**Line camera for sorting small parts on a feeder**

**Who needs it**
- Our customers build feeding and assembly machines. They fit the unit over a feeder track to reject wrong or badly lying parts.
- New parts must be taught at the unit, without a PC.

**Parts and track**
- Parts 1 to 22 mm high, lying anywhere on a track up to 50 mm wide, moving at up to 0.3 m/s.
- Shiny, black and oily parts must sort equally well.
- Outlines that differ by 0.2 mm must be told apart.
- Beside the track, the space from 10 mm below its surface upward is free.

**Fit**
- At most 185 x 285 x 70 mm with all fittings, without mating cables; at most 2.7 kg.
- Existing brackets have a 60-degree dovetail for a groove 20 mm wide at the mouth and 5 mm deep, or two M5 screws 40 or 50 mm apart. Left-hand and right-hand mounting are both needed.

**Electrical**
- 24 V DC, 9.6 W without external loads.
- Eight outputs of 0.7 A and three sensor supplies of 0.3 A.
- Separate M12 ports (IEC 61076-2 series) for supply, valves, controller, Ethernet, feeder and belt encoder.

**Environment**
- IP64.
- Vibratory feeders shake the machine frame at 50 to 120 Hz.
- Operators may push any outer surface with 50 N.

**Cost and making**
- 400 units a year.
- Works cost at most €1,100, for a selling price near €2,800.
- The maker is a precision machining and assembly shop. Dedicated tooling may cost €10,000 in all, and one fitter builds and adjusts each unit with hand tools.

# The design

**1. Look at the shadow, across the track**

A camera above the track, with reflected light, sees oil and colour as well as shape. A part's shadow depends on its outline alone, so I send a thin sheet of red light across the track and read it with a line sensor. The belt's motion supplies the second dimension.

The two heads stand 59 mm apart, which leaves 4.5 mm on each side of a 50 mm track. With their tips 3 mm below the track surface, the 26.5 mm clear slit sees from 1.5 mm below that surface to 25 mm above it.

**2. Fold the light path**

In a straight line, the optics need about 96 mm from LED to lens, 59 mm of channel and 133 mm from lens to sensor. That is 288 mm before any housing, against a limit of 285 mm. A prism in each head turns the beam by 90 degrees instead. Both optical axes then run side by side, 92 mm apart, in a body 150 mm wide.

**3. Make size independent of position**

Parts lie anywhere across the track. An ordinary lens would sit about 92 mm from mid-channel along the folded path, so a part 20 mm nearer to it would look 92/72 = 1.28 times as large. The receiver is therefore telecentric: a 2.5 mm stop lies at the combined focus of its two lenses.

A finished telecentric lens would strain the cost aim. I use catalogue achromats: f 100 and f 50 for the receiver, and another f 100 to collimate the LED.

- Scale: about 43 mm from stop to sensor over a combined focal length of about 69 mm gives 0.62.
- Across the beam: 14 µm pixels / 0.62 = 0.023 mm.
- Along the belt: 25 MHz / 2,048 pixels = 12,200 lines/s at the top clock, or 0.025 mm a line at 0.3 m/s.

The small lens sits in a barrel with an M16 x 0.75 thread, so one turn moves the lens by 0.75 mm. A brass-tipped M4 screw locks it. Nothing is driven; in service only the two keys move.

**4. Heads that come off and return true**

The heads must be removable, because the front plate's housing screws lie beneath them. Each head seats on two metal lands and two dowels. The rubber around the lands seals but does not set the angle. One dowel is 3 mm off centre and one land is 3 mm longer, so the head fits one way only. The same head, turned round, serves both sides.

The prism lies dry on two milled 45-degree pads and against the 2 mm channel wall, and is glued afterwards. The LED board can shift 0.75 mm each way, which steers the beam by 0.75/100 = 7.5 mrad. I estimate the heads' combined error at 4.4 mrad, still to be tested.

**5. Optics on their own carrier**

If lenses and sensor were fixed to the housing walls, a push on the housing would move them. They stand instead on a lens bridge and a 5 mm bed, pinned together and carried by the front plate.

A bed held only at its front would shake: I estimate its first mode at 73 Hz, inside the feeders' range. Two 1 mm stainless stays tie its rear edge to the shell and should raise that to about 350 Hz, to be tested. An 11 mm wide strip is 11² = 121 times stiffer in its plane than across it. The stays therefore hold the bed sideways and vertically but give along its length.

**6. An extruded housing**

Milling the shell from solid starts with 150 x 60 x 186 mm of aluminium, or 4.5 kg. A casting die would not fit the tooling allowance. An extrusion die suits 400 a year, and its ribs supply the metal for end screws and mounting threads. Two milled 7 mm plates close the ends.

**7. Keeping water out**

Nitrile gaskets under plates and heads are squeezed by a fifth, down to metal stops. Apart from the light ports and its four housing screws, the front plate's holes are blind. The display's glass is taped behind a lip. O-rings seal connectors and keys.

**8. Power and operator**

The inlet carries 0.4 + 8 x 0.7 + 3 x 0.3 = 6.9 A. The 4 A contacts of an ordinary five-pin M12 would overheat, so the supply plug is T-coded, rated 12 A. A graphic display and two keys let the operator teach and start.

**9. Mounting**

Both narrow sides have M5 inserts 40 mm apart. A bolt-on profile adds the dovetail and M5 threads 50 mm apart. A 50 N push through the thickness at a head's tip acts 151 mm from the profile's middle, giving 7.5 N m. Two dowels 97.5 mm apart carry that as 77 N each, about 100 N with the direct share. On the far head the push also twists the profile by 50 x 0.143 = 7.2 N m, which over half its 40 mm width pulls each M5 screw with 180 N.

**How the pieces are made**

- **Shell:** 6063 extrusion, sawn, milled and anodised. The ribs run its full length as extruded; the two at mid-height are milled back at the rear for the stays.
- **Plates, heads, profile, lens bridge, blocks and sensor plate:** milled 6061. Functions that must agree are cut in one set-up where possible.
- **Bed:** 6061 plate, laser cut, skimmed flat and drilled.
- **Barrel:** turned 6061.
- **Stays:** laser-cut 304.
- **Hoods:** laser-cut and folded 5052.
- **Gaskets, tape, foam frame and thermal pad:** cut from sheet without dedicated tools.
- **Boards:** five FR4 boards, the LED's included, with soldered components.
- **Bought:** lenses, prisms, filters, glass, sensor, LED, display, connectors, keys, inserts and fasteners.

The optical carrier's aluminium parts are black anodised against stray light. Earth contacts stay bare.

**Cables**

- A 26-way ribbon joins main and I/O boards. Its two loops let the rear plate come out far enough to unplug.
- A 16-way ribbon serves the sensor, three wires the LED and four the keys.
- The display board plugs directly onto the main board.

**Assembly and service**

1. Fit dowels and lens bridge to the front plate.
2. Build the camera and lighting groups on the bed; fix the bed to the bridge.
3. Add hoods, leads, main board and display.
4. Put the heads on temporarily. Centre the LED, align the sensor, then focus and lock the barrel. Remove the heads.
5. Slide the shell, with its glass and inserts, over the carrier. The bed has 1 mm on each side. Screw the front plate on.
6. Fit the stays through the open rear, clamping them where the bed lies.
7. Refit the heads on their gaskets.
8. Stand the connectors in the board, put them through the rear plate, tighten them, then solder their pins. Plug in and close.
9. Add the profile, test for leaks and calibrate with gauge pins.

The I/O board comes out with the rear plate. Reaching the optics means removing heads, rear plate, stays and shell, then recalibrating.

**Check against the brief**

- **Part height and track:** met; 25 mm seen above the surface for 22 mm parts, 59 mm channel for a 50 mm track.
- **Room beside track:** met; tips 3 mm below its surface, where 10 mm are free.
- **Shiny, black and oily parts:** to be tested; only the outline is used.
- **0.2 mm difference at 0.3 m/s:** to be tested. At the sensor's top clock, sampling allows about eight steps, but focus is at mid-channel and edges soften toward the track's sides: 25 mm away, the full stop would blur one over 25 x 2.5/69 = 0.9 mm. How far the LED's image in the stop narrows that must be worked out before release; if too little, the stop must shrink.
- **Size:** met; 164 x 256.9 x 60 mm, within 185 x 285 x 70 mm.
- **Mass:** met; rated 2,325 g, and my estimate by pieces is 4% higher, about 2.42 kg. Of the 2.7 kg allowed, that leaves 0.28 kg for the board components that aren't modelled.
- **Brackets, both hands:** met; 60-degree groove 20 mm wide and 5 mm deep, M5 at 40 and 50 mm, on either side.
- **24 V, 9.6 W:** rated so; consumption to be tested.
- **Outputs and sensor supplies:** provided; full-load heating to be tested.
- **M12 ports:** met; six.
- **Teaching without a PC:** display and keys provided; operation to be tested.
- **IP64, vibration and 50 N push:** to be tested. Pushed inward, the display's glass pulls on its tape with 50 N / 1,020 mm² = 0.05 MPa on average, more at an edge; whether the tape bears that has to be calculated first.
- **Volume and hand assembly:** the processes suit 400 a year; assembly time to be tested.
- **Works cost and tooling:** not costed; release waits for both totals, against €1,100 and €10,000. The extrusion, the common head, catalogue lenses and sheet-cut seals serve them.

design.py (build123d, millimetres) builds the pieces and their assembly, and ends with product, the parts list, where each made piece names the folder of its shop programs. Its other words: bodies: what moves as one, the first standing still; joins: how the copies of a body hold; joints: a tree, each at 0 in the pose drawn; after: joints that move first; holds_by: the pair that keeps a setting, or hand, or load; stops: copies that meet at the end of a range; cables: drawn only; order: each copy with the way it comes from, and how far; show: about six seconds of the product at work; comes_out: pulls right out; yearly: how many are made in a year; spec: the ratings, loads, sizes and flows of such a product; drives: what moves each axis. Part 1 of 2:

FILE: design.py
"""Checkbox Compact: a line camera that sorts small parts by their shadows.

Light from the LED runs down the left optical axis, is turned across the channel by one prism head and back up to the
line sensor by the other. x runs from head to head, y from the heads to the rear plate, z through the thickness.
"""
import math

from build123d import *


# ---------------------------------------------------------------- holes and fits
PITCH = {2.5: 0.45, 3: 0.5, 4: 0.7, 5: 0.8, 8: 1}
CORE = {2.5: 2.05, 3: 2.5, 4: 3.3, 5: 4.2, 8: 7}
CLEAR = {2.5: 2.9, 3: 3.4, 4: 4.5, 5: 5.5}
RUN_OUT = 1.6  # pitches of drilled hole under a tap
LEAD_IN = 0.3
EDGE_BREAK = 0.2
DOWEL, DOWEL_PRESS, DOWEL_SLIP = 3, 2.98, 3.07  # a slip hole allows for the pitch of a pair
DOWEL_L, DOWEL_OUT, DOWEL_DEPTH, PRESS_DEPTH = 10, 5, 6.5, 5.5  # its free end, the blind hole for that, and for its tight end
GASKET_T, GASKET_GAP = 1, 0.8  # nitrile under a head, free and squeezed
GASKET_PLAY = 0.2
END_T, END_GAP, END_PLAY, END_HOLE = 1.5, 1.2, 0.45, 4.2  # nitrile under an end plate: free, squeezed, its room to spread, its screw holes
WASHER_T, TOOTHED_WASHER_D, LED_WASHER_D = 0.5, 8, 6  # captive on their screws

# ---------------------------------------------------------------- housing
WIDTH, LENGTH, HEIGHT, CORNER_R = 150, 200, 60, 0.5
MID = HEIGHT / 2
PLATE_T = 7
SHELL_L = LENGTH - 2 * PLATE_T
BROAD_WALL, SIDE_WALL = 3.5, 4
PORT_X, PORT_V, PORT_RIB, PORT_THREAD = 64, 17.5, 8, 10  # solid ribs of the extrusion, drilled and tapped at each end
PAD_T, PAD_W = 11, 14  # rib that carries the inserts
WINDOW_X, WINDOW_Y, WINDOW_W, WINDOW_L, WINDOW_R = -27.5, 142.5, 45, 27, 2
WINDOW_LIP = 1
REBATE, REBATE_R, PANE_T, PANE_PLAY = 8, 12.5, 2, 1  # the glass laps the lip by 7
TAPE_T, TAPE_BACK = 0.5, 0.5  # closed-cell acrylic tape bonds and seals the glass, and stays back from the window's edge
INSERT_Y, SIDE_PIN_Y = (100, 140), (61.5, 159)
INSERT_D, INSERT_SUNK = 8, 1
INSERT_L, TAP_LEAD = 5, 2  # the tap goes so many pitches past the insert
INSERT_THREAD = INSERT_SUNK + INSERT_L + TAP_LEAD * PITCH[INSERT_D]
SEAT_CUT, SEAT_DEPTH, SPIGOT_R = 0.2, 4.5, 3  # each end of the shell is milled to size for its plate's spigot
RIM_W, SPIGOT_H, SPIGOT_PLAY, WING_V, WING_PLAY = 0.8, 4, 0.2, 12.5, 0.8  # inner face of both end plates
PLATE_H = PLATE_T + SPIGOT_H
BUTTON_SEAT_D, BUTTON_SEAT_DEPTH = 8.5, 2.5  # counterbore for an M4 button head
LIGHT_PORT = (28, 8, 3)  # length, width, corner radius

# ---------------------------------------------------------------- prism heads
CHANNEL = 59
HEAD_W, HEAD_L, FLANGE_H, FLANGE_T, NOSE_H = 39, 40, 46, 12, 24
HEAD_SCREW_X, HEAD_SCREW_V = (9, 26.5), 17.5  # from the channel face and from mid-height
HEAD_SEAT_D, HEAD_SEAT_DEPTH = 8, 4.4
HEAD_THREAD = 6.8
HEAD_PIN_X, HEAD_PIN_V, HEAD_PIN_SLIP = sum(HEAD_SCREW_X) / 2, 18, 3.03
LAND_W = 7  # the lands seat metal to metal through the gasket
ONE_WAY = 3  # one dowel is so far off centre and one land so much longer: head and gasket fit one way only
SLIT_L, SLIT_W, SLIT_R, TIP_WALL = 27.5, 6, 1.5, 1
SLIT_Z = HEAD_L - TIP_WALL - SLIT_L / 2
CHANNEL_WALL, BOND_GAP, SLIT_GLASS_T = 2, 0.1, 1
SLIT_CLEAR = (4, 26.5, SLIT_R)  # opening in the ledge that carries the slit's glass and keeps it off the prism
AXIS_X = 46  # both optical axes, from the middle
PRISM_LEG, PRISM_T, PRISM_BEVEL, PRISM_PLAY = 30, 10, 1, 0.2
POCKET_W, POCKET_END, POCKET_R, GUIDE_X = 20, 34, 4.25, (14.3, 17.4)  # two ribs guide the prism; beside them are the wells for its glue
POCKET_DEPTH = HEAD_L - TIP_WALL
# The prism lies with its mirror on two 45 degree pads, and slides down them until it meets the channel wall
PAD_X, PAD_RISE, PAD_RUN_OUT = (10.6, 26), 3, 0.5  # where each pad begins, how high it is, and how far its cutter goes on
MIRROR = AXIS_X - CHANNEL / 2 + SLIT_Z  # x + z all over the mirror

# ---------------------------------------------------------------- mounting profile on the far side
PROFILE_L, PROFILE_W, PROFILE_T, PROFILE_Y = 110, 40, 14, 110
DOVETAIL_W, DOVETAIL_DEPTH, DOVETAIL_ANGLE = 20, 5, 60
PROFILE_SEAT_D, PROFILE_SEAT_Z, PROFILE_THREAD_Y = 9, 3.7, (75, 125)  # turned end for end, no hole meets an insert

# ---------------------------------------------------------------- optical carrier
BED_W, BED_L, BED_T, BED_TOP, BED_R = 118, 160, 5, 13, 4
BED_Y = PLATE_H + 1 + BED_L / 2  # it stays clear of the front plate
BED_WINDOWS = [(-43, 62, 20, 64), (43, 62, 20, 64), (0, 52, 28, 48), (0, 134, 28, 46), (-34, 146, 26, 20)]  # x, y, width, length
# Two stays tie the bed's rear edge to the shell. They are clamped where the aligned bed lies, and give along y only
STAY_T, STAY_Y, STAY_THREAD, STAY_HOLE, STAY_R = 1, BED_Y + BED_L / 2, 6.2, 3.8, 2
STAY_BED_X, STAY_EDGE, STAY_SCREW, STAY_END = (38, 46), 4, (67.2, 3.5), 70
STAY_RELIEF = (141, 26, 4.5)  # the inserts' ribs are milled back to the stays
BRIDGE_W, BRIDGE_T, BRIDGE_UP, BRIDGE_SIDE_V, BRIDGE_SLOPE = 126, 12, 21, 9, 0.75
BRIDGE_DOWN = MID - BED_TOP
BRIDGE_WINDOW, BRIDGE_WINDOW_V = (32, 20, 4), 5
BRIDGE_SCREW, BRIDGE_WEB, BRIDGE_THREAD = (24, 9), 6, 7.2
FOOT_SCREW_X, FOOT_PIN_X, FOOT_THREAD = 16, 8, 8.2  # where the bridge stands on the bed
BIG_LENS = dict(d=30, front_r=52.55, rear_r=193.58, t=8.8)  # f 100, focus 95 behind its rear vertex
SMALL_LENS = dict(d=12.5, front_r=27.05, rear_r=88.28, t=3.6)  # f 50
LENS_PLAY, LENS_SEAT, LENS_CLEAR_D, LENS_CLEAR_DEPTH, BIG_BACK_FOCUS = 0.1, 9, 28, 10, 95.6
FOCUS_Y = PLATE_H + LENS_SEAT + BIG_BACK_FOCUS
BLOCK_W, BLOCK_THREAD = 26, 6  # camera block and heat block
HOOD_L, HOOD_W, HOOD_H, HOOD_SKIRT, HOOD_T, HOOD_R, HOOD_Y = 88, 32, 29.2, 23, 0.8, 0.8, 67.5
HOOD_OPENING = 31  # the skirt stops short, so that the barrel can be turned and clamped with the boards in place
TAB_W, TAB_L, TAB_Y, TAB_HOLE = 12, 11, 32.5, 6.5  # feet of a hood
PCB_T = 1.6

# Lighting: the LED's chip lies at the collimator's focus
LED_SIZE, LED_CHIP, LED_DOME = 3.45, 0.8, 1.3
LED_BOARD, LED_SCREW_V, LED_BOARD_HOLE = (26, 24), 8.5, 3.7
LED_NUT, LED_NUT_PILOT = (5.1, 2.5), (3.5, 1.4)  # soldered to the board, so that it is screwed from behind
LED_SHIFT = 0.75  # the heat block's holes leave so much each way to centre the LED
PAD, PAD_FREE, PAD_SQUEEZED, PAD_GROOVE = (24, 8), 0.5, 0.4, 12  # thermal pad; the board's screws clamp on metal beside its groove
LED_BOARD_Y = FOCUS_Y + LED_CHIP + PCB_T
HEAT_T, HEAT_H = 12, 29
HEAT_SCREW_X, HEAT_PIN_X, SMALL_THREAD = 9, 4.5, 5.6

# Receiver: the stop lies at the focus of the two lenses together, so the view is telecentric. Mid-channel is sharp on the
# pixel row 56 behind the small lens, at a scale of 0.62: 0.023 mm a pixel, 1,200 pixels on the slit
FINE_D, FINE_PITCH, FINE_CORE, FINE_RELIEF_D = 16, 0.75, 15.2, 14.8
BARREL_Y, BARREL_L, BARREL_HEAD_D, BARREL_HEAD_L, BARREL_RELIEF = 86, 25, 20, 12, 2.5
FILTER_D, FILTER_T, FILTER_SEAT, FILTER_THREAD, RETAINER_T, RETAINER_BORE = 15, 2, 6.5, 5, 2, 12.5
SMALL_LENS_SEAT, BARREL_BORE, STOP_D, STOP_T = 11, 11.6, 2.5, 1
CLAMP_Y, CLAMP_L, CLAMP_TIP = 4, 5, (1.9, 0.9, 1)  # M4 set screw that locks the focus; its brass tip: across, out, in
CAMERA_Y, CAMERA_L, CAMERA_H = 102, 47, 28
CAMERA_THREAD, CAMERA_CORE_L, CAMERA_BORE, CAMERA_MOUTH_D, CAMERA_MOUTH_L = 14.5, 16, 14.5, 17, 8
CAMERA_SCREW_Y, CAMERA_PIN_Y = (6, 35), (13, 28)  # from its front face
SENSOR_PLATE, SENSOR_GROOVE, SENSOR_SLIT = (34, 24, 6), (10, 3.2), (20, 6, 2.75)
SENSOR_FIX, SENSOR_SCREW_X, SENSOR_SEAT_D, SENSOR_SEAT_DEPTH = 8.5, 13.5, 5, 2.8
PIN, PIN_PRESS, PIN_SLIP, PIN_L = 2.5, 2.48, 2.57, 8
SENSOR, SENSOR_GLASS = (34, 9, 3), (31, 5, 0.6)
SENSOR_BOARD, SENSOR_BOARD_SHIFT, SENSOR_BOARD_HOLE = (48, 24), -7, 3  # the holes leave 0.25 to shift and roll it
SENSOR_PLATE_Y = CAMERA_Y + CAMERA_L
SENSOR_BOARD_Y = SENSOR_PLATE_Y + SENSOR_PLATE[2] + PCB_T

# ---------------------------------------------------------------- boards and leads
BOARD_R, BOARD_HOLE, POST_L, SPACER_L = 2, 3.2, 30, 5
MAIN_BOARD, MAIN_Y, MAIN_Z = (116, 90), 124, BED_TOP + POST_L
MAIN_POSTS = [(-23, 85), (23, 85), (24, 140)]
PANEL_POSTS = [(-24, 120), (-53, 165), (-2, 165)]  # these carry both boards
PANEL_BOARD, PANEL_X, PANEL_Z = (60, 53), -28, MAIN_Z + PCB_T + SPACER_L
DISPLAY = (52, 36, 3.8)
DISPLAY_TOP = PANEL_Z + PCB_T + DISPLAY[2]
FRAME_W, FRAME_T = 3.5, 1  # a foam mask on the display; shell and pane slide over it with 0.5 to spare
IO_BOARD, IO_X, IO_POST = (93, 48), 11, (42.5, 20)
IO_Y = LENGTH - PLATE_H - SPACER_L
RIBBON_PITCH, RIBBON_T, RIBBON_H, LINK_WAYS, SENSOR_WAYS = 0.635, 0.6, 7.6, 26, 16
HEADER_W, HEADER_H, HEADER_FLOOR, HEADER_END, PLUG_H, PLUG_GRIP = 5.2, 5.7, 1.5, 7.6, 9, 0.04
LINK_HEADER, SENSOR_HEADER, SENSOR_HEADER_V = (IO_X, 106), (AXIS_X, 140), 8
LEAD_PITCH, LEAD_W, LEAD_H, LEAD_MATED, LED_WAYS, KEY_WAYS = 1.25, 4.25, 4.05, 7.3, 3, 4
LED_SOCKET, LED_BOARD_SOCKET_X, KEY_SOCKET_X = (-8, 84), 8, -42
STACK_PITCH, STACK_ROWS, STACK_BASE, STACK_SOCKET_H, STACK_PIN = 1.27, 5, 1.2, 3.4, 0.4  # the standoffs set the height
CLIP_Y, CLIP_D, CLIP_T, CLIP_W, CLIP_REACH, CLIP_END = 96, 3, 1.2, 10, 9.5, 14.5

# ---------------------------------------------------------------- rear plate
PANEL_T, ROW_V, COLUMN_PITCH, KEY_X = 3.5, 12.5, 28, -46.5
SOCKET_POCKET, KEY_POCKET = (78, 47, 10), (22, 47, 10)
SOCKET_HOLE, SOCKET_HOLE_FLAT, SOCKET_HOLE_R, KEY_HOLE, SPACER_THREAD = 16.1, 6.85, 1.25, 12.2, 7
EARTH_LAND_D, EARTH_LAND_DEPTH = 21, 0.2  # spot face under each connector's flange, left bare
SOCKET_D, SOCKET_FLAT, SOCKET_FACE, SOCKET_FLANGE, SOCKET_FLANGE_T = 16, 6.8, 10, 20, 3
SOCKET_TAIL, SOCKET_PIN_OUT, MALE_FACE = 12, 3.5, 19.6  # only the pins reach the board, which is soldered once nuts and screws are tight
SOCKET_CORNER_R, SOCKET_LEAD_IN, PIN_POINT = 0.5, 0.45, 0.3  # a pin's point is that share of its diameter a side
M12, M12_CORE, M12_DEEP, SEAL_CORD, SEAL_GROOVE = 12, 8.4, 9, 1, (1.3, 0.8)  # M12 x 1 to IEC 61076-2-101
KEY_D, KEY_HEAD, KEY_BUTTON, KEY_TRAVEL, KEY_DEPTH, KEY_TAB, KEY_TAB_W, KEY_TAB_X = 12, (16, 2), 9, 1.5, 18, 5, 2.2, 2.5
NUT_T, COLLAR, STAND_OFF, INSULATOR_PLAY = 3, (0.5, 1.5), 0.5, 0.03


def ring_of(radius, *angles):
    return [(round(radius * math.cos(math.radians(a)), 2), round(radius * math.sin(math.radians(a)), 2)) for a in angles]


def female(spots):
    """A socket is the mirror image of its plug: it counts clockwise."""
    return [(-x, y) for x, y in spots]


# A plug's contacts from pin 1 on, seen on its mating face with the key at the top, to IEC 61076-2-101 and -111
FOUR_PINS, POWER_PINS = (ring_of(radius, 45, 135, 225, 315) for radius in (2.5, 2.9))
EIGHT_PINS = ring_of(2.75, 57, 123, 180, 225, 270, 315, 0) + [(0, 0)]
TWELVE_PINS = ring_of(3.15, *range(70, 430, 40)) + ring_of(1.2, 90, 210, 330)

# Connector: column, row, contacts' places, diameter of the solder pins, keyways, coding and rating
CONNECTORS = {
    "Supply": (-1, 1, POWER_PINS, 1.5, [90], "T, 4 pins, male, 63 V, 12 A"),
    "Actuator": (0, 1, female(EIGHT_PINS), 0.8, [90], "A, 8 pins, 30 V, 2 A"),
    "PLC": (1, 1, female(TWELVE_PINS), 0.6, [90], "A, 12 pins, 30 V, 1.5 A"),
    "Ethernet": (-1, -1, female(FOUR_PINS), 1, [90, 270], "D, 4 pins, 250 V, 4 A"),
    "Feeder": (0, -1, female(FOUR_PINS) + [(0, 0)], 1, [90], "A, 5 pins, 60 V, 4 A"),
    "Encoder": (1, -1, female(EIGHT_PINS), 0.8, [90], "A, 8 pins, 30 V, 2 A"),
}
PIN_HOLE_PLAY = 0.3

# ---------------------------------------------------------------- outlines: corners as (x, y, radius), anticlockwise
UP, DOWN = (Align.CENTER, Align.CENTER, Align.MIN), (Align.CENTER, Align.CENTER, Align.MAX)
SIDES = (-1, 1)


def oblong(width, length, radius=0, x=0, y=0):
    return [(x + i * width / 2, y + j * length / 2, radius) for i, j in ((1, -1), (1, 1), (-1, 1), (-1, -1))]


def four_ways(quarter):
    """A doubly symmetric outline from its first quarter."""
    half = quarter + [(-x, y, r) for x, y, r in reversed(quarter)]
    return half + [(-x, -y, r) for x, y, r in half]


def four(x, y):
    return [(x, y), (-x, y), (-x, -y), (x, -y)]


INNER_X, INNER_V, RIB_X = WIDTH / 2 - SIDE_WALL, MID - BROAD_WALL, PORT_X - PORT_RIB / 2
SHELL_ROOM = four_ways([
    (WIDTH / 2 - PAD_T, PAD_W / 2, 2), (INNER_X, PAD_W / 2, 3), (INNER_X, PORT_V - PORT_RIB / 2, 3), (RIB_X, PORT_V - PORT_RIB / 2, 3.9),
    (RIB_X, PORT_V + PORT_RIB / 2, 3.9), (INNER_X, PORT_V + PORT_RIB / 2, 2), (INNER_X, INNER_V, 2)])


SEAT_X, SEAT_V = RIB_X + SEAT_CUT, INNER_V + SEAT_CUT
SPIGOT_SEAT = oblong(2 * SEAT_X, 2 * SEAT_V, SPIGOT_R + SPIGOT_PLAY)


def spigot_outline(more=0):
    x, wing = SEAT_X - SPIGOT_PLAY + more, WIDTH / 2 - PAD_T - WING_PLAY + more
    return four_ways([(wing, WING_V + more, 1 + more), (x, WING_V + more, 2 - more), (x, SEAT_V - SPIGOT_PLAY + more, SPIGOT_R + more)])


def prism_pocket(end):
    """From the channel wall to end, with a waist between the two ribs."""
    half, waist = POCKET_W / 2, PRISM_T / 2 + PRISM_PLAY
    side = [(end, half, POCKET_R), (GUIDE_X[1], half, POCKET_R), (GUIDE_X[1], waist, 0), (GUIDE_X[0], waist, 0), (GUIDE_X[0], half, POCKET_R), (CHANNEL_WALL, half, POCKET_R)]
    return side + seen_from_below(side[::-1])


def seen_from_below(points):
    return [(x, -y, *more) for x, y, *more in points]


PLATE_OUTLINE = oblong(WIDTH, HEIGHT, CORNER_R)
RECESS = oblong(WIDTH - 2 * RIM_W, HEIGHT - 2 * RIM_W, 2)
PORTS = four(PORT_X, PORT_V)
HEAD_SCREWS = [(x, s * HEAD_SCREW_V) for s in SIDES for x in HEAD_SCREW_X]
HEAD_PINS = [(HEAD_PIN_X, -HEAD_PIN_V), (HEAD_PIN_X + ONE_WAY, HEAD_PIN_V)]
PLATE_HEAD_SCREWS = [(s * (CHANNEL / 2 + x), v) for s in SIDES for x, v in HEAD_SCREWS]
PLATE_PINS = [(s * (CHANNEL / 2 + x), s * v) for s in SIDES for x, v in HEAD_PINS]
BRIDGE_PINS = [(s * BRIDGE_SCREW[0], 0) for s in SIDES]
LAND_L = HEAD_SCREW_X[1] - HEAD_SCREW_X[0] + LAND_W
LANDS = [oblong(LAND_L + more, LAND_W, LAND_W / 2, HEAD_PIN_X - more / 2, s * HEAD_SCREW_V) for s, more in zip(SIDES, (0, ONE_WAY))]
GASKET_SLOTS = [oblong(LAND_L + more + 2 * GASKET_PLAY, LAND_W + 2 * GASKET_PLAY, LAND_W / 2 + GASKET_PLAY, HEAD_PIN_X - more / 2, s * HEAD_SCREW_V)
                for s, more in zip(SIDES, (0, ONE_WAY))]
PAD_TOPS, PAD_SPAN = [MIRROR - x - PAD_RISE for x in PAD_X], POCKET_W - 2 * POCKET_R
POCKET_LEVELS = [(prism_pocket(POCKET_END), PAD_TOPS[1]), (prism_pocket(PAD_X[1]), PAD_TOPS[0]),
                 (oblong(PAD_X[0] - CHANNEL_WALL, POCKET_W, POCKET_R, (PAD_X[0] + CHANNEL_WALL) / 2), POCKET_DEPTH)]
GASKET_OPENING = oblong(POCKET_END - CHANNEL_WALL, POCKET_W, POCKET_R, (POCKET_END + CHANNEL_WALL) / 2)
BRIDGE_HALF = [(BRIDGE_W / 2 - BRIDGE_SLOPE * (BRIDGE_DOWN - BRIDGE_SIDE_V), -BRIDGE_DOWN, 0), (BRIDGE_W / 2, -BRIDGE_SIDE_V, 0),
               (BRIDGE_W / 2, BRIDGE_SIDE_V, 0), (BRIDGE_W / 2 - BRIDGE_SLOPE * (BRIDGE_UP - BRIDGE_SIDE_V), BRIDGE_UP, 0)]
BRIDGE_OUTLINE = BRIDGE_HALF + [(-x, y, r) for x, y, r in reversed(BRIDGE_HALF)]
AXES = [(s * AXIS_X, 0) for s in SIDES]
BRIDGE_Y, HEAT_MID = PLATE_H + BRIDGE_T / 2, LED_BOARD_Y + HEAT_T / 2
BED_OUTLINE = oblong(BED_W, BED_L, BED_R, 0, BED_Y)
BED_BRIDGE_SCREWS = [(s * FOOT_SCREW_X, BRIDGE_Y) for s in SIDES]
BED_BLOCK_SCREWS = [(AXIS_X, CAMERA_Y + y) for y in CAMERA_SCREW_Y] + [(-AXIS_X + s * HEAT_SCREW_X, HEAT_MID) for s in SIDES]
BED_PINS = [(s * FOOT_PIN_X, BRIDGE_Y) for s in SIDES] + [(AXIS_X, CAMERA_Y + y) for y in CAMERA_PIN_Y] + [(-AXIS_X + s * HEAT_PIN_X, HEAT_MID) for s in SIDES]
BED_V = BED_TOP - BED_T / 2 - MID
STAY_BED_SCREWS = [(x, BED_V) for x in STAY_BED_X]
STAY_SHELL_SCREWS = [(STAY_SCREW[0], s * STAY_SCREW[1]) for s in SIDES]
STAY_OUTLINE = [(x, v, STAY_R) for x, v in (
    (STAY_BED_X[0] - STAY_EDGE, BED_V - STAY_EDGE), (STAY_BED_X[1] + STAY_EDGE, BED_V - STAY_EDGE), (STAY_SCREW[0] - STAY_EDGE, -STAY_SCREW[1] - STAY_EDGE),
    (STAY_END, -STAY_SCREW[1] - STAY_EDGE), (STAY_END, STAY_SCREW[1] + STAY_EDGE), (STAY_SCREW[0] - STAY_EDGE, STAY_SCREW[1] + STAY_EDGE),
    (STAY_BED_X[0], BED_V + STAY_EDGE), (STAY_BED_X[0] - STAY_EDGE, BED_V + STAY_EDGE))]
HOOD_SCREWS = [(x, HOOD_Y + y) for x, y in four(AXIS_X - HOOD_W / 2 - TAB_HOLE, TAB_Y)]
CLIP_SCREW = (LED_SOCKET[0] + CLIP_REACH, CLIP_Y)
SENSOR_PLATE_SCREWS = [(s * SENSOR_FIX, s * SENSOR_FIX) for s in SIDES]
SENSOR_PLATE_PINS = [(s * SENSOR_FIX, -s * SENSOR_FIX) for s in SIDES]
SENSOR_BOARD_SCREWS = four(SENSOR_SCREW_X, SENSOR_FIX)
LED_SCREWS = [(0, s * LED_SCREW_V) for s in SIDES]
SOCKETS = {name: (IO_X + column * COLUMN_PITCH, row * ROW_V) for name, (column, row, *_) in CONNECTORS.items()}
KEYS = [(KEY_X, ROW_V), (KEY_X, -ROW_V)]
IO_POSTS = [(IO_X + x, v) for x, v in four(*IO_POST)]
MAIN_HOLES = [(x, y - MAIN_Y) for x, y in MAIN_POSTS + PANEL_POSTS]
PANEL_HOLES = [(x - PANEL_X, y - WINDOW_Y) for x, y in PANEL_POSTS]


def solder_pins(name):
    """Where a connector's pins pass through the I/O board, which sees the connector from behind."""
    x, v = SOCKETS[name]
    return [(x - IO_X + a, v - b) for a, b in CONNECTORS[name][2]]


# ---------------------------------------------------------------- shared features
def sketch_of(corners, plane=Plane.XY):
    with BuildSketch(plane) as sketch:
        Polygon(*[c[:2] for c in corners], align=None)
        for radius in sorted({c[2] for c in corners if c[2]}):
            spots = [Vector(c[:2]) for c in corners if c[2] == radius]
            fillet([v for v in sketch.vertices() if any((Vector(v) - s).length < 1e-6 for s in spots)], radius)
    return sketch.sketch


def slot_of(corners):
    """An oblong along x whose ends are half round."""
    (right, low, _), _, (left, high, _), _ = corners
    with BuildSketch() as sketch, Locations(((left + right) / 2, (low + high) / 2)):
        SlotOverall(right - left, high - low)
    return sketch.sketch


def below(z=0):
    """A face that looks down, for holes that run up from it."""
    return Location((0, 0, z), (180, 0, 0))


def lead_in_hole(d, depth):
    CounterSinkHole(d / 2, d / 2 + LEAD_IN, depth, 90)


def tapped_hole(d, depth):
    lead_in_hole(d, depth)
    Hole(CORE[d] / 2, depth + RUN_OUT * PITCH[d])


def flat_circle(d, flat, corner=0):
    """A circle with a flat that keeps a connector from turning."""
    with BuildSketch() as sketch:
        Circle(d / 2)
        split(bisect_by=Plane.YZ.offset(flat), keep=Keep.BOTTOM)
        if corner:
            fillet(sketch.vertices().group_by(Axis.X)[-1], corner)
    return sketch.sketch


# ---------------------------------------------------------------- housing
def make_housing_shell():
    """An extruded tube along y, its origin in the middle of the front end."""
    with BuildPart() as shell:
        extrude(sketch_of(PLATE_OUTLINE, Plane.XZ), -SHELL_L)
        extrude(sketch_of(SHELL_ROOM, Plane.XZ), -SHELL_L, mode=Mode.SUBTRACT)
        ends, step = (Plane.XZ, Plane.XZ.offset(-SHELL_L).reverse()), Plane.XZ.offset(PLATE_T - STAY_Y).reverse()
        for end in ends:
            extrude(sketch_of(SPIGOT_SEAT, end), -SEAT_DEPTH, mode=Mode.SUBTRACT)
        with Locations(*ends), Locations(*PORTS):
            tapped_hole(4, PORT_THREAD)
        extrude(sketch_of(oblong(*STAY_RELIEF), step), LENGTH - STAY_Y, mode=Mode.SUBTRACT)
        with Locations(step), Locations(*four(*STAY_SCREW)):
            tapped_hole(3, STAY_THREAD)
        top, window_y = Plane.XY.offset(MID), WINDOW_Y - PLATE_T
        extrude(sketch_of(oblong(WINDOW_W, WINDOW_L, WINDOW_R, WINDOW_X, window_y), top), -BROAD_WALL, mode=Mode.SUBTRACT)
        chamfer(shell.faces().sort_by(Axis.Z)[-1].inner_wires()[0].edges(), EDGE_BREAK)
        rebate = oblong(WINDOW_W + 2 * REBATE, WINDOW_L + 2 * REBATE, REBATE_R, WINDOW_X, window_y)
        extrude(sketch_of(rebate, top.offset(-WINDOW_LIP)), WINDOW_LIP - BROAD_WALL, mode=Mode.SUBTRACT)
        for side in SIDES:  # the mounting profile fits either side
            with Locations(*[Location((side * WIDTH / 2, y - PLATE_T, 0), (0, side * 90, 0)) for y in INSERT_Y]):
                tapped_hole(INSERT_D, INSERT_THREAD)
            with Locations(*[Location((side * WIDTH / 2, y - PLATE_T, 0), (0, side * 90, 0)) for y in SIDE_PIN_Y]):
                Hole(DOWEL_SLIP / 2, DOWEL_DEPTH)
    return shell.part


def end_plate():
    """What both end plates share. The outer face lies on z = 0; rim, gasket recess and spigot look up."""
    with BuildPart() as plate:
        extrude(sketch_of(PLATE_OUTLINE), PLATE_T)
        chamfer(plate.edges().filter_by(Axis.Z, reverse=True), EDGE_BREAK)
        floor = Plane.XY.offset(PLATE_T - END_GAP)
        extrude(sketch_of(RECESS, floor), END_GAP, mode=Mode.SUBTRACT)
        extrude(sketch_of(spigot_outline(), floor), END_GAP + SPIGOT_H)
        chamfer(plate.faces().sort_by(Axis.Z)[-1].edges(), LEAD_IN)
        with Locations(below()), Locations(*PORTS):
            CounterBoreHole(CLEAR[4] / 2, BUTTON_SEAT_D / 2, BUTTON_SEAT_DEPTH + WASHER_T, PLATE_T)
    return plate.part


def make_front_plate():
    with BuildPart() as plate:
        add(end_plate())
        for x, v in AXES:  # light ports
            extrude(sketch_of(oblong(*LIGHT_PORT, x, v)), PLATE_H, mode=Mode.SUBTRACT)
        with Locations(below()):
            with Locations(*PLATE_HEAD_SCREWS):
                tapped_hole(4, HEAD_THREAD)
            with Locations(*PLATE_PINS):
                lead_in_hole(DOWEL_PRESS, PRESS_DEPTH)
        with Locations((0, 0, PLATE_H)):  # all blind, so that no water passes
            with Locations(*four(*BRIDGE_SCREW)):
                tapped_hole(4, BRIDGE_THREAD)
            with Locations(*BRIDGE_PINS):
                lead_in_hole(DOWEL_PRESS, PRESS_DEPTH)
    return plate.part


def make_rear_plate():
    with BuildPart() as plate:
        add(end_plate())
        for pocket, floor in ((oblong(*SOCKET_POCKET, IO_X), PANEL_T + EARTH_LAND_DEPTH), (oblong(*KEY_POCKET, KEY_X), PANEL_T)):
            extrude(sketch_of(pocket, Plane.XY.offset(floor)), PLATE_H, mode=Mode.SUBTRACT)
        with Locations(*[(x, v, PANEL_T) for x, v in SOCKETS.values()]):
            Cylinder(EARTH_LAND_D / 2, EARTH_LAND_DEPTH, align=UP, mode=Mode.SUBTRACT)
        socket_hole = flat_circle(SOCKET_HOLE, SOCKET_HOLE_FLAT, SOCKET_HOLE_R)
        with BuildSketch():
            with Locations(*SOCKETS.values()):
                add(socket_hole)
            with Locations(*KEYS):
                Circle(KEY_HOLE / 2)
        extrude(amount=PANEL_T, mode=Mode.SUBTRACT)
        with Locations((0, 0, PLATE_H)), Locations(*IO_POSTS):
            tapped_hole(3, SPACER_THREAD)
    return plate.part


END_GASKET = oblong(WIDTH - 2 * (RIM_W + END_PLAY), HEIGHT - 2 * (RIM_W + END_PLAY), 2)
PANE = oblong(WINDOW_W + 2 * (REBATE - PANE_PLAY), WINDOW_L + 2 * (REBATE - PANE_PLAY), REBATE_R - PANE_PLAY)
TAPE_OPENING = oblong(WINDOW_W + 2 * TAPE_BACK, WINDOW_L + 2 * TAPE_BACK, WINDOW_R + TAPE_BACK)
FRAME = oblong(WINDOW_W + 2 * FRAME_W, WINDOW_L + 2 * FRAME_W, WINDOW_R + FRAME_W)


def make_end_gasket():
    with BuildPart() as gasket:
        extrude(sketch_of(END_GASKET), END_T)
        extrude(sketch_of(spigot_outline(END_PLAY)), END_T, mode=Mode.SUBTRACT)
        with Locations(*PORTS):
            Hole(END_HOLE / 2)
    return gasket.part


def make_pane():
    with BuildPart() as pane:
        extrude(sketch_of(PANE), PANE_T)
    return pane.part


def make_pane_tape():
    with BuildPart() as tape:
        extrude(sketch_of(PANE), TAPE_T)
        extrude(sketch_of(TAPE_OPENING), TAPE_T, mode=Mode.SUBTRACT)
    return tape.part


def make_display_frame():
    with BuildPart() as frame:
        extrude(sketch_of(FRAME), FRAME_T)
        extrude(sketch_of(oblong(WINDOW_W, WINDOW_L, WINDOW_R)), FRAME_T, mode=Mode.SUBTRACT)
    return frame.part


DOVETAIL_FLOOR = PROFILE_T - DOVETAIL_DEPTH
DOVETAIL_FLOOR_W = DOVETAIL_W + 2 * DOVETAIL_DEPTH / math.tan(math.radians(DOVETAIL_ANGLE))
PROFILE_SCREWS, PROFILE_PINS, PROFILE_THREADS = ([(y - PROFILE_Y, 0) for y in row] for row in (INSERT_Y, SIDE_PIN_Y, PROFILE_THREAD_Y))


def make_mounting_profile():
    """Along x, with its back on z = 0."""
    with BuildPart() as profile:
        Box(PROFILE_L, PROFILE_W, PROFILE_T, align=UP)
        with BuildSketch(Plane.YZ):
            Polygon((DOVETAIL_FLOOR_W / 2, DOVETAIL_FLOOR), (DOVETAIL_W / 2, PROFILE_T), (-DOVETAIL_W / 2, PROFILE_T), (-DOVETAIL_FLOOR_W / 2, DOVETAIL_FLOOR), align=None)
        extrude(amount=PROFILE_L / 2, both=True, mode=Mode.SUBTRACT)
        with Locations((0, 0, DOVETAIL_FLOOR)):
            with Locations(*PROFILE_SCREWS):
                CounterBoreHole(CLEAR[5] / 2, PROFILE_SEAT_D / 2, DOVETAIL_FLOOR - PROFILE_SEAT_Z, DOVETAIL_FLOOR)
            with Locations(*PROFILE_THREADS):
                lead_in_hole(5, DOVETAIL_FLOOR)
        with Locations(below()), Locations(*PROFILE_PINS):
            lead_in_hole(DOWEL_PRESS, DOVETAIL_FLOOR)
    return profile.part


# ---------------------------------------------------------------- prism heads
def make_prism_head():
    """The channel face lies on x = 0 and the flange on z = 0; the nose points up."""
    with BuildPart() as head:
        Box(HEAD_W, FLANGE_H, FLANGE_T, align=(Align.MIN, Align.CENTER, Align.MIN))
        Box(HEAD_W, NOSE_H, HEAD_L, align=(Align.MIN, Align.CENTER, Align.MIN))
        for outline, depth in POCKET_LEVELS:
            extrude(sketch_of(outline), depth, mode=Mode.SUBTRACT)
        chamfer(head.faces().sort_by(Axis.Z)[0].inner_wires()[0].edges(), LEAD_IN)
        for x, top in zip(PAD_X, PAD_TOPS):  # the prism's pads
            with BuildSketch(Plane.XY.offset(top)), Locations((x - PAD_RUN_OUT, 0)):
                SlotCenterToCenter(PAD_SPAN, 2 * (PAD_RISE + PAD_RUN_OUT), 90)
            extrude(amount=PAD_RISE + PAD_RUN_OUT / 2, taper=45, mode=Mode.SUBTRACT)
        for land in LANDS:
            extrude(slot_of(land), -GASKET_GAP)
        extrude(sketch_of(oblong(SLIT_W, SLIT_L, SLIT_R, 0, SLIT_Z), Plane.YZ), SLIT_GLASS_T, mode=Mode.SUBTRACT)
        extrude(sketch_of(oblong(*SLIT_CLEAR, 0, SLIT_Z), Plane.YZ), CHANNEL_WALL, mode=Mode.SUBTRACT)
        with Locations((0, 0, FLANGE_T)), Locations(*HEAD_SCREWS):
            CounterBoreHole(CLEAR[4] / 2, HEAD_SEAT_D / 2, HEAD_SEAT_DEPTH, FLANGE_T + GASKET_GAP)
        with Locations(below(-GASKET_GAP)), Locations(*seen_from_below(HEAD_PINS)):
            lead_in_hole(HEAD_PIN_SLIP, DOWEL_DEPTH)
    return head.part


HEAD_GASKET = oblong(HEAD_W, FLANGE_H, CORNER_R, HEAD_W / 2)


def make_head_gasket():
    with BuildPart() as gasket:
        extrude(sketch_of(HEAD_GASKET), GASKET_T)
        extrude(sketch_of(GASKET_OPENING), GASKET_T, mode=Mode.SUBTRACT)
        for slot in GASKET_SLOTS:
            extrude(slot_of(slot), GASKET_T, mode=Mode.SUBTRACT)
    return gasket.part


def make_prism():
    """The right angle lies on the origin; both sharp corners are bevelled."""
    leg = PRISM_LEG - PRISM_BEVEL
    with BuildPart() as prism:
        with BuildSketch(Plane.XZ):
            Polygon((0, 0), (leg, 0), (leg, PRISM_BEVEL), (PRISM_BEVEL, leg), (0, leg), align=None)
        extrude(amount=PRISM_T / 2, both=True)
    return prism.part


def make_slit_window():
    with BuildPart() as window:
        extrude(sketch_of(oblong(SLIT_W - 2 * BOND_GAP, SLIT_L - 2 * BOND_GAP, SLIT_R - BOND_GAP), Plane.YZ), SLIT_GLASS_T)
    return window.part


# ---------------------------------------------------------------- optical carrier
def make_lens_bridge():
    """The face that lies on the front plate is z = 0 and looks up; the origin is at the height of the optical axes."""
    with BuildPart() as bridge:
        extrude(sketch_of(BRIDGE_OUTLINE), -BRIDGE_T)
        extrude(sketch_of(oblong(*BRIDGE_WINDOW, 0, BRIDGE_WINDOW_V)), -BRIDGE_T, mode=Mode.SUBTRACT)
        with Locations(*AXES):
            Hole((BIG_LENS["d"] + LENS_PLAY) / 2, LENS_SEAT)
        chamfer(bridge.edges(Select.LAST).group_by(Axis.Z)[-1], LEAD_IN)
        with Locations(*AXES):
            Hole(LENS_CLEAR_D / 2, LENS_CLEAR_DEPTH)
        for x, v in AXES:  # slits that keep stray light out
            extrude(sketch_of(oblong(*LIGHT_PORT, x, v)), -BRIDGE_T, mode=Mode.SUBTRACT)
        with Locations(*BRIDGE_PINS):
            lead_in_hole(DOWEL_SLIP, BRIDGE_T)
        with Locations(below(-BRIDGE_T)), Locations(*four(*BRIDGE_SCREW)):
            CounterBoreHole(CLEAR[4] / 2, BUTTON_SEAT_D / 2, BRIDGE_T - BRIDGE_WEB, BRIDGE_T)
        with Locations(Location((0, -BRIDGE_DOWN, -BRIDGE_T / 2), (90, 0, 0))):
            with GridLocations(2 * FOOT_SCREW_X, 0, 2, 1):
                tapped_hole(4, FOOT_THREAD)
            with GridLocations(2 * FOOT_PIN_X, 0, 2, 1):
                lead_in_hole(DOWEL_SLIP, DOWEL_DEPTH)
    return bridge.part


def make_carrier_bed():
    """Its top lies on z = 0; x and y are the product's."""
    with BuildPart() as bed:
        extrude(sketch_of(BED_OUTLINE), -BED_T)
        for x, y, width, length in BED_WINDOWS:
            extrude(sketch_of(oblong(width, length, BED_R, x, y)), -BED_T, mode=Mode.SUBTRACT)
        for d, spots in ((CLEAR[4], BED_BRIDGE_SCREWS), (CLEAR[3], BED_BLOCK_SCREWS), (DOWEL_PRESS, BED_PINS), (3, HOOD_SCREWS + MAIN_POSTS + PANEL_POSTS), (4, [CLIP_SCREW])):
            with Locations(*spots):
                lead_in_hole(d, BED_T)
        with Locations(*[Location((s * x, STAY_Y, -BED_T / 2), (-90, 0, 0)) for s in SIDES for x in STAY_BED_X]):
            tapped_hole(2.5, STAY_THREAD)
    return bed.part


STAY_HOLES = [(x, v, CLEAR[2.5]) for x, v in STAY_BED_SCREWS] + [(x, v, STAY_HOLE) for x, v in STAY_SHELL_SCREWS]


def make_bed_stay():
    """The right one, with its origin in the middle of the housing; turned over, it is the left one."""
    with BuildPart() as stay:
        extrude(sketch_of(STAY_OUTLINE), STAY_T)
        for x, v, d in STAY_HOLES:
            with Locations((x, v)):
                Hole(d / 2)
    return stay.part


def make_heat_block():
    """The face for the LED board is z = 0 and looks up; the origin is on the optical axis."""
    with BuildPart() as block:
        extrude(sketch_of(oblong(BLOCK_W, HEAT_H, 0, 0, HEAT_H / 2 - BRIDGE_DOWN)), -HEAT_T)
        Box(BLOCK_W, PAD_GROOVE, PAD_SQUEEZED, align=DOWN, mode=Mode.SUBTRACT)
        with Locations(*LED_SCREWS):
            Hole(2.5 / 2 + LED_SHIFT)
        with Locations(Location((0, -BRIDGE_DOWN, -HEAT_T / 2), (90, 0, 0))):
            with GridLocations(2 * HEAT_SCREW_X, 0, 2, 1):
                tapped_hole(3, BLOCK_THREAD)
            with GridLocations(2 * HEAT_PIN_X, 0, 2, 1):
                lead_in_hole(DOWEL_SLIP, DOWEL_DEPTH)
    return block.part


THERMAL_PAD = oblong(*PAD, BOARD_R)


def make_thermal_pad():
    with BuildPart() as pad:
        extrude(sketch_of(THERMAL_PAD), PAD_FREE)
    return pad.part


def make_camera_block():
    """The face toward the barrel's head is z = 0 and looks up; the origin is on the optical axis."""
    with BuildPart() as block:
        extrude(sketch_of(oblong(BLOCK_W, CAMERA_H, 0, 0, CAMERA_H / 2 - BRIDGE_DOWN)), -CAMERA_L)
        lead_in_hole(FINE_D, CAMERA_THREAD)
        Hole(FINE_CORE / 2, CAMERA_CORE_L)
        Hole(CAMERA_BORE / 2, CAMERA_L)
        with Locations(Location((BLOCK_W / 2, 0, -CLAMP_Y), (0, 90, 0))):
            lead_in_hole(4, BLOCK_W / 2)
        with Locations(below(-CAMERA_L)):
            Hole(CAMERA_MOUTH_D / 2, CAMERA_MOUTH_L)
            with Locations(*SENSOR_PLATE_SCREWS):
                tapped_hole(2.5, SMALL_THREAD)
            with Locations(*SENSOR_PLATE_PINS):
                lead_in_hole(PIN_PRESS, PRESS_DEPTH)
        with Locations(*[Location((0, -BRIDGE_DOWN, -y), (90, 0, 0)) for y in CAMERA_SCREW_Y]):
            tapped_hole(3, BLOCK_THREAD)
        with Locations(*[Location((0, -BRIDGE_DOWN, -y), (90, 0, 0)) for y in CAMERA_PIN_Y]):
            lead_in_hole(DOWEL_SLIP, DOWEL_DEPTH)
    return block.part


def make_sensor_plate():
    """It lies on the camera block at z = 0, with the groove for the sensor on top."""
    width, _, thick = SENSOR_PLATE
    with BuildPart() as plate:
        Box(*SENSOR_PLATE, align=UP)
        extrude(sketch_of(oblong(*SENSOR_SLIT)), thick, mode=Mode.SUBTRACT)
        with Locations((0, 0, thick)):
            Box(width, *SENSOR_GROOVE, align=DOWN, mode=Mode.SUBTRACT)
            with Locations(*SENSOR_PLATE_SCREWS):
                CounterBoreHole(CLEAR[2.5] / 2, SENSOR_SEAT_D / 2, SENSOR_SEAT_DEPTH, thick)
            with Locations(*SENSOR_BOARD_SCREWS):
                lead_in_hole(2.5, thick)
        with Locations(below()), Locations(*seen_from_below(SENSOR_PLATE_PINS)):
            lead_in_hole(PIN_SLIP, thick)
    return plate.part


def make_lens_barrel():
    """Its knurled head begins at z = 0; the stop is the hole in the far end."""
    head, thread, lens = BARREL_HEAD_D / 2, FINE_D / 2, (SMALL_LENS["d"] + LENS_PLAY) / 2
    relief, stop, start = BARREL_HEAD_L + BARREL_RELIEF, BARREL_L - STOP_T, FINE_PITCH
    with BuildPart() as barrel:
        with BuildSketch(Plane.XZ):
            Polygon((thread + LEAD_IN, 0), (head - LEAD_IN, 0), (head, LEAD_IN), (head, BARREL_HEAD_L), (FINE_RELIEF_D / 2, BARREL_HEAD_L),
                    (FINE_RELIEF_D / 2, relief), (thread, relief), (thread, BARREL_L - start), (thread - start, BARREL_L), (STOP_D / 2, BARREL_L),
                    (STOP_D / 2, stop), (BARREL_BORE / 2, stop), (BARREL_BORE / 2, SMALL_LENS_SEAT), (lens, SMALL_LENS_SEAT), (lens, FILTER_SEAT),
                    (FINE_CORE / 2, FILTER_SEAT), (FINE_CORE / 2, FILTER_THREAD), (thread, FILTER_THREAD), (thread, LEAD_IN), align=None)
        revolve(axis=Axis.Z)
    return barrel.part


def make_light_hood():
    """It stands on z = 0 over an optical axis, with its feet toward -x."""
    half, mid_r = (HOOD_W - HOOD_T) / 2, HOOD_R + HOOD_T / 2
    roof = HOOD_H - HOOD_T / 2
    with BuildPart() as hood:
        with BuildLine(Plane.XZ.offset(HOOD_L / 2)) as path:
            FilletPolyline((-HOOD_W / 2 - TAB_L, HOOD_T / 2), (-half, HOOD_T / 2), (-half, roof), (half, roof), (half, HOOD_H - HOOD_SKIRT), radius=mid_r)
        with BuildSketch(Plane.YZ.offset(-HOOD_W / 2 - TAB_L)):
            with Locations((0, HOOD_T / 2)):
                Rectangle(HOOD_L, HOOD_T)
        sweep(path=path.line)
        with BuildSketch():  # only two feet are left of the flange
            with Locations((-HOOD_W / 2, 0)):
                Rectangle(2 * TAB_L, HOOD_L)
                with GridLocations(0, 2 * TAB_Y, 1, 2):
                    Rectangle(2 * TAB_L, TAB_W, mode=Mode.SUBTRACT)
        extrude(amount=HOOD_R + 2 * HOOD_T, mode=Mode.SUBTRACT)
        with Locations((HOOD_W / 2, HOOD_L / 2)):
            Box(2 * (HOOD_R + 2 * HOOD_T), 2 * HOOD_OPENING, HOOD_H, align=UP, mode=Mode.SUBTRACT)
        with Locations((-HOOD_W / 2 - TAB_HOLE, 0)), GridLocations(0, 2 * TAB_Y, 1, 2):
            Hole(CLEAR[3] / 2, 2 * HOOD_T)
    return hood.part


# ---------------------------------------------------------------- boards, bare
def board(size, holes, hole_d=BOARD_HOLE, shift=0):
    with BuildPart() as pcb:
        extrude(sketch_of(oblong(*size, BOARD_R, shift)), PCB_T)
        with Locations(*holes):
            Hole(hole_d / 2)
    return pcb.part


def make_main_board():
    return board(MAIN_BOARD, MAIN_HOLES)


def make_panel_board():
    return board(PANEL_BOARD, PANEL_HOLES)


def make_sensor_board():
    return board(SENSOR_BOARD, SENSOR_BOARD_SCREWS, SENSOR_BOARD_HOLE, SENSOR_BOARD_SHIFT)


def make_led_board():
    return board(LED_BOARD, LED_SCREWS, LED_BOARD_HOLE)


def make_io_board():
    with BuildPart() as pcb:
        add(board(IO_BOARD, four(*IO_POST)))
        for name, (_, _, _, pin, *_) in CONNECTORS.items():
            with Locations(*solder_pins(name)):
                Hole((pin + PIN_HOLE_PLAY) / 2)
    return pcb.part


# ---------------------------------------------------------------- bought optics and electrics
def make_doublet(d, front_r, rear_r, t):
    """Its rear edge lies on z = 0; the crown, which faces the parallel light, is on top."""
    sag = lambda r, at: r - math.sqrt(r * r - at * at)
    low, spots = -sag(rear_r, d / 2), (0, d / 4, d / 2)
    with BuildPart() as lens:
        with BuildSketch(Plane.XZ):
            with BuildLine():
                front = ThreePointArc(*[(at, low + t - sag(front_r, at)) for at in spots])
                rear = ThreePointArc(*[(at, low + sag(rear_r, at)) for at in spots])
                Line(front @ 0, rear @ 0)
                Line(front @ 1, rear @ 1)
            make_face()
        revolve(axis=Axis.Z)
    return lens.part


def make_filter():
    with BuildPart() as glass:
        Cylinder(FILTER_D / 2, FILTER_T, align=UP)
    return glass.part


def make_retaining_ring():
    with BuildPart() as ring:
        Cylinder(FINE_D / 2, RETAINER_T, align=UP)
        Hole(RETAINER_BORE / 2)
        Box(FINE_D, 1, 0.8, align=UP, mode=Mode.SUBTRACT)  # slots for the spanner
    return ring.part


def make_line_sensor():
    with BuildPart() as sensor:
        Box(*SENSOR[:2], SENSOR[2] - SENSOR_GLASS[2], align=UP)
        extrude(sketch_of(oblong(*SENSOR_GLASS[:2], 1)), SENSOR[2])
    return sensor.part

def make_led():
    with BuildPart() as led:
        with Locations((0, 0, LED_CHIP)):
            Sphere(LED_DOME, arc_size1=0, align=UP)
        Box(LED_SIZE, LED_SIZE, LED_CHIP, align=UP)
    return led.part


def make_solder_nut():
    """It seats on the board at z = 0."""
    with BuildPart() as nut:
        Cylinder(LED_NUT[0] / 2, LED_NUT[1], align=UP)
        Cylinder(LED_NUT_PILOT[0] / 2, LED_NUT_PILOT[1], align=DOWN)
        Hole(2.5 / 2)
    return nut.part


def make_display():
    with BuildPart() as display:
        Box(*DISPLAY, align=UP)
    return display.part


def header_length(ways):
    return (ways / 2 - 1) * 2 * RIBBON_PITCH + HEADER_END


def make_ribbon_header(ways):
    with BuildPart() as header:
        Box(header_length(ways), HEADER_W, HEADER_H, align=UP)
        with Locations((0, 0, HEADER_FLOOR)):
            Box(header_length(ways) - 1.8, HEADER_W - 1.8, HEADER_H, align=UP, mode=Mode.SUBTRACT)
            Box(2.4, HEADER_W, HEADER_H, align=(Align.CENTER, Align.MIN, Align.MIN), mode=Mode.SUBTRACT)  # keyway
    return header.part


def make_ribbon_plug(ways):
    with BuildPart() as plug:
        with Locations((0, 0, HEADER_FLOOR)):
            Box(header_length(ways) - 1.8, HEADER_W - 1.8 + PLUG_GRIP, PLUG_H - HEADER_FLOOR, align=UP)
            Box(2.2, HEADER_W / 2, PLUG_H - HEADER_FLOOR, align=(Align.CENTER, Align.MIN, Align.MIN))  # key
        chamfer(plug.faces().sort_by(Axis.Z)[0].edges(), LEAD_IN)
        with Locations((0, 0, PLUG_H)):
            Box(header_length(ways) - 1.8, HEADER_W, PLUG_H - HEADER_H - 0.2, align=DOWN)
    return plug.part


def lead_length(ways):
    return (ways - 1) * LEAD_PITCH + 4.5


def make_lead_socket(ways):
    with BuildPart() as socket:
        Box(lead_length(ways), LEAD_W, LEAD_H, align=UP)
        with Locations((0, 0, 1)):
            Box(lead_length(ways) - 2, LEAD_W - 1.6, LEAD_H, align=UP, mode=Mode.SUBTRACT)
            Box(1.6, LEAD_W, LEAD_H, align=(Align.CENTER, Align.MIN, Align.MIN), mode=Mode.SUBTRACT)  # keyway for the latch
    return socket.part


def make_lead_plug(ways):
    with BuildPart() as plug:
        with Locations((0, 0, 1)):
            Box(lead_length(ways) - 2, LEAD_W - 1.6 + PLUG_GRIP, LEAD_MATED - 1, align=UP)
            Box(1.4, LEAD_W / 2, LEAD_MATED - 1, align=(Align.CENTER, Align.MIN, Align.MIN))  # latch
        chamfer(plug.faces().sort_by(Axis.Z)[0].edges(), LEAD_IN)
    return plug.part


def make_stack_header():
    with BuildPart() as header:
        Box(STACK_ROWS * STACK_PITCH, 3.4, STACK_BASE, align=UP)
        with GridLocations(STACK_PITCH, STACK_PITCH, STACK_ROWS, 2):
            Box(STACK_PIN, STACK_PIN, SPACER_L - 1, align=UP)
    return header.part


def make_stack_socket():
    with BuildPart() as socket:
        Box(STACK_ROWS * STACK_PITCH + 0.4, 3.1, STACK_SOCKET_H, align=UP)
        with GridLocations(STACK_PITCH, STACK_PITCH, STACK_ROWS, 2):
            Box(STACK_PIN + 0.1, STACK_PIN + 0.1, STACK_SOCKET_H - 0.5, align=UP, mode=Mode.SUBTRACT)
    return socket.part


def seal_groove(d):
    """The groove for an O-ring round a panel thread."""
    with BuildSketch() as sketch:
        Circle(d / 2 + SEAL_GROOVE[0])
        Circle(d / 2, mode=Mode.SUBTRACT)
    return sketch.sketch


def socket_bore(male):
    return M12_CORE + 1 if male else M12


def make_connector_shell(male):
    """The flange seats on z = 0, and the cable's plug comes from above."""
    with BuildPart() as shell:
        extrude(flat_circle(SOCKET_D, SOCKET_FLAT, SOCKET_CORNER_R), SOCKET_FACE)
        chamfer(shell.faces().sort_by(Axis.Z)[-1].edges(), SOCKET_LEAD_IN)
        if male:
            Cylinder(M12 / 2, MALE_FACE, align=UP)
            chamfer(shell.faces().sort_by(Axis.Z)[-1].edges(), LEAD_IN)
        Cylinder(SOCKET_FLANGE / 2, SOCKET_FLANGE_T, align=DOWN)
        Cylinder(SOCKET_D / 2 - 1, SOCKET_TAIL - STAND_OFF, align=DOWN)
        extrude(seal_groove(SOCKET_D), -SEAL_GROOVE[1], mode=Mode.SUBTRACT)
        Hole(socket_bore(male) / 2)
        with Locations((0, 0, -SOCKET_TAIL)):  # seat of the insulator's collar
            Cylinder(socket_bore(male) / 2 + COLLAR[0], COLLAR[1], align=UP, mode=Mode.SUBTRACT)
    return shell.part


def make_connector_insert(name):
    _, _, spots, pin, keyways, rating = CONNECTORS[name]
    male = "male" in rating
    face, radius = MALE_FACE if male else SOCKET_FACE, socket_bore(male) / 2 - INSULATOR_PLAY
    with BuildPart() as insert:
        with Locations((0, 0, -SOCKET_TAIL)):
            Cylinder(radius, SOCKET_TAIL + face - M12_DEEP, align=UP)
            Cylinder(radius + COLLAR[0], COLLAR[1], align=UP)
            if not male:
                Cylinder(M12_CORE / 2, SOCKET_TAIL + face - 0.5, align=UP)
        for turn in keyways:
            with Locations(Location((0, 0, face - M12_DEEP), (0, 0, turn)) * Location((M12_CORE / 2, 0))):
                Box(0.7, 0.9, M12_DEEP - 1 if male else M12_DEEP, align=UP, mode=Mode.ADD if male else Mode.SUBTRACT)
        with Locations(*spots):
            Hole(pin / 2 + 0.02)
    return insert.part


def make_connector_contacts(name):
    _, _, spots, pin, _, rating = CONNECTORS[name]
    top = MALE_FACE - 2 if "male" in rating else SOCKET_FACE - 2
    with BuildPart() as contacts:
        with Locations(*[(x, y, top) for x, y in spots]):
            Cylinder(pin / 2, top + SOCKET_TAIL + SOCKET_PIN_OUT, align=DOWN)
        chamfer(contacts.edges().group_by(Axis.Z)[0], PIN_POINT * pin)
    return contacts.part


def make_key_body():
    """The head seats on z = 0."""
    with BuildPart() as body:
        Cylinder(KEY_HEAD[0] / 2, KEY_HEAD[1], align=UP)
        chamfer(body.edges().sort_by(Axis.Z)[-1], 0.8)
        extrude(seal_groove(KEY_D), SEAL_GROOVE[1], mode=Mode.SUBTRACT)
        Cylinder(KEY_D / 2, KEY_D, align=DOWN)
        Cylinder(KEY_D / 2 - 1, KEY_DEPTH, align=DOWN)
        with Locations(*[(s * KEY_TAB_X, 0, -KEY_DEPTH) for s in SIDES]):
            Box(0.5, KEY_TAB_W, KEY_TAB, align=DOWN)
        with Locations((0, 0, -1.1 - KEY_TRAVEL)):
            Cylinder(KEY_BUTTON / 2 + 0.1, 9, align=UP, mode=Mode.SUBTRACT)
    return body.part


def make_key_button():
    with BuildPart() as button:
        with Locations((0, 0, -1)):
            Cylinder(KEY_BUTTON / 2, 4.5, align=UP)
        fillet(button.edges().sort_by(Axis.Z)[-1], 0.25)
    return button.part


# ---------------------------------------------------------------- standard parts
def make_cap_screw(d, length):
    head, key = {2.5: (4.5, 2), 3: (5.5, 2.5), 4: (7, 3), 5: (8.5, 4)}[d]
    with BuildPart() as screw:
        Cylinder(head / 2, d, align=UP)
        chamfer(screw.edges().sort_by(Axis.Z)[-1], 0.09 * d)
        Cylinder(d / 2, length, align=DOWN)
        chamfer(screw.edges().sort_by(Axis.Z)[0], 0.12 * d)
        with BuildSketch(Plane.XY.offset(d)):
            RegularPolygon(key / 2, 6, major_radius=False)
        extrude(amount=-0.55 * d, mode=Mode.SUBTRACT)
    return screw.part


def make_button_screw(d, length):
    head, high, key = 1.9 * d, 0.55 * d, {3: 2, 4: 2.5}[d]
    with BuildPart() as screw:
        with BuildSketch(Plane.XZ):
            with BuildLine():
                Polyline((0.4 * d, high), (0, high), (0, -length), (0.38 * d, -length), (d / 2, 0.12 * d - length), (d / 2, 0), (head / 2, 0), (head / 2, 0.15 * high))
                RadiusArc((head / 2, 0.15 * high), (0.4 * d, high), -1.1 * d)
            make_face()
        revolve(axis=Axis.Z)
        with BuildSketch(Plane.XY.offset(high)):
            RegularPolygon(key / 2, 6, major_radius=False)
        extrude(amount=-0.6 * high, mode=Mode.SUBTRACT)
    return screw.part


def with_washer(screw, d):
    """The washer seats on z = 0."""
    with BuildPart() as both:
        with Locations((0, 0, WASHER_T)):
            add(screw)
        Cylinder(d / 2, WASHER_T, align=UP)
    return both.part


def make_clamp_screw():
    """The end of its tip lies on z = 0."""
    across, out, inside = CLAMP_TIP
    with BuildPart() as screw:
        with Locations((0, 0, out)):
            Cylinder(4 / 2, CLAMP_L - out, align=UP)
            chamfer(screw.edges().filter_by(GeomType.CIRCLE), 0.6 * PITCH[4])
            Cylinder(across / 2, inside, align=UP, mode=Mode.SUBTRACT)
        with BuildSketch(Plane.XY.offset(CLAMP_L)):
            RegularPolygon(2 / 2, 6, major_radius=False)
        extrude(amount=-1.5, mode=Mode.SUBTRACT)
    return screw.part


def make_clamp_tip():
    across, out, inside = CLAMP_TIP
    with BuildPart() as tip:
        Cylinder(across / 2, out + inside, align=UP)
    return tip.part


def make_dowel(d, length):
    with BuildPart() as pin:
        Cylinder(d / 2, length, align=UP)
        chamfer(pin.edges().filter_by(GeomType.CIRCLE), 0.1 * d)
    return pin.part


def make_threaded_insert():
    with BuildPart() as insert:
        Cylinder(INSERT_D / 2, INSERT_L, align=DOWN)
        chamfer(insert.edges().filter_by(GeomType.CIRCLE), LEAD_IN)
        Hole(5 / 2)
    return insert.part


STUD_L, STANDOFF_AF = 6, 5.5


def make_standoff(length, depth):
    with BuildPart() as standoff:
        with BuildSketch():
            RegularPolygon(STANDOFF_AF / 2, 6, major_radius=False)
        extrude(amount=length)
        Cylinder(3 / 2, STUD_L, align=DOWN)
        chamfer(standoff.edges().group_by(Axis.Z)[0], LEAD_IN)
        with Locations((0, 0, length)):
            Hole(3 / 2, depth)
    return standoff.part


def make_panel_nut(d, flats):
    with BuildPart() as nut:
        with BuildSketch():
            RegularPolygon(flats / 2, 6, major_radius=False)
            Circle(d / 2, mode=Mode.SUBTRACT)
        extrude(amount=NUT_T)
    return nut.part


def make_o_ring(d):
    with BuildPart() as ring:
        Torus((d + SEAL_CORD) / 2, SEAL_CORD / 2)
    return ring.part


CLIP_LEGS = 2 * CLIP_T + 0.2
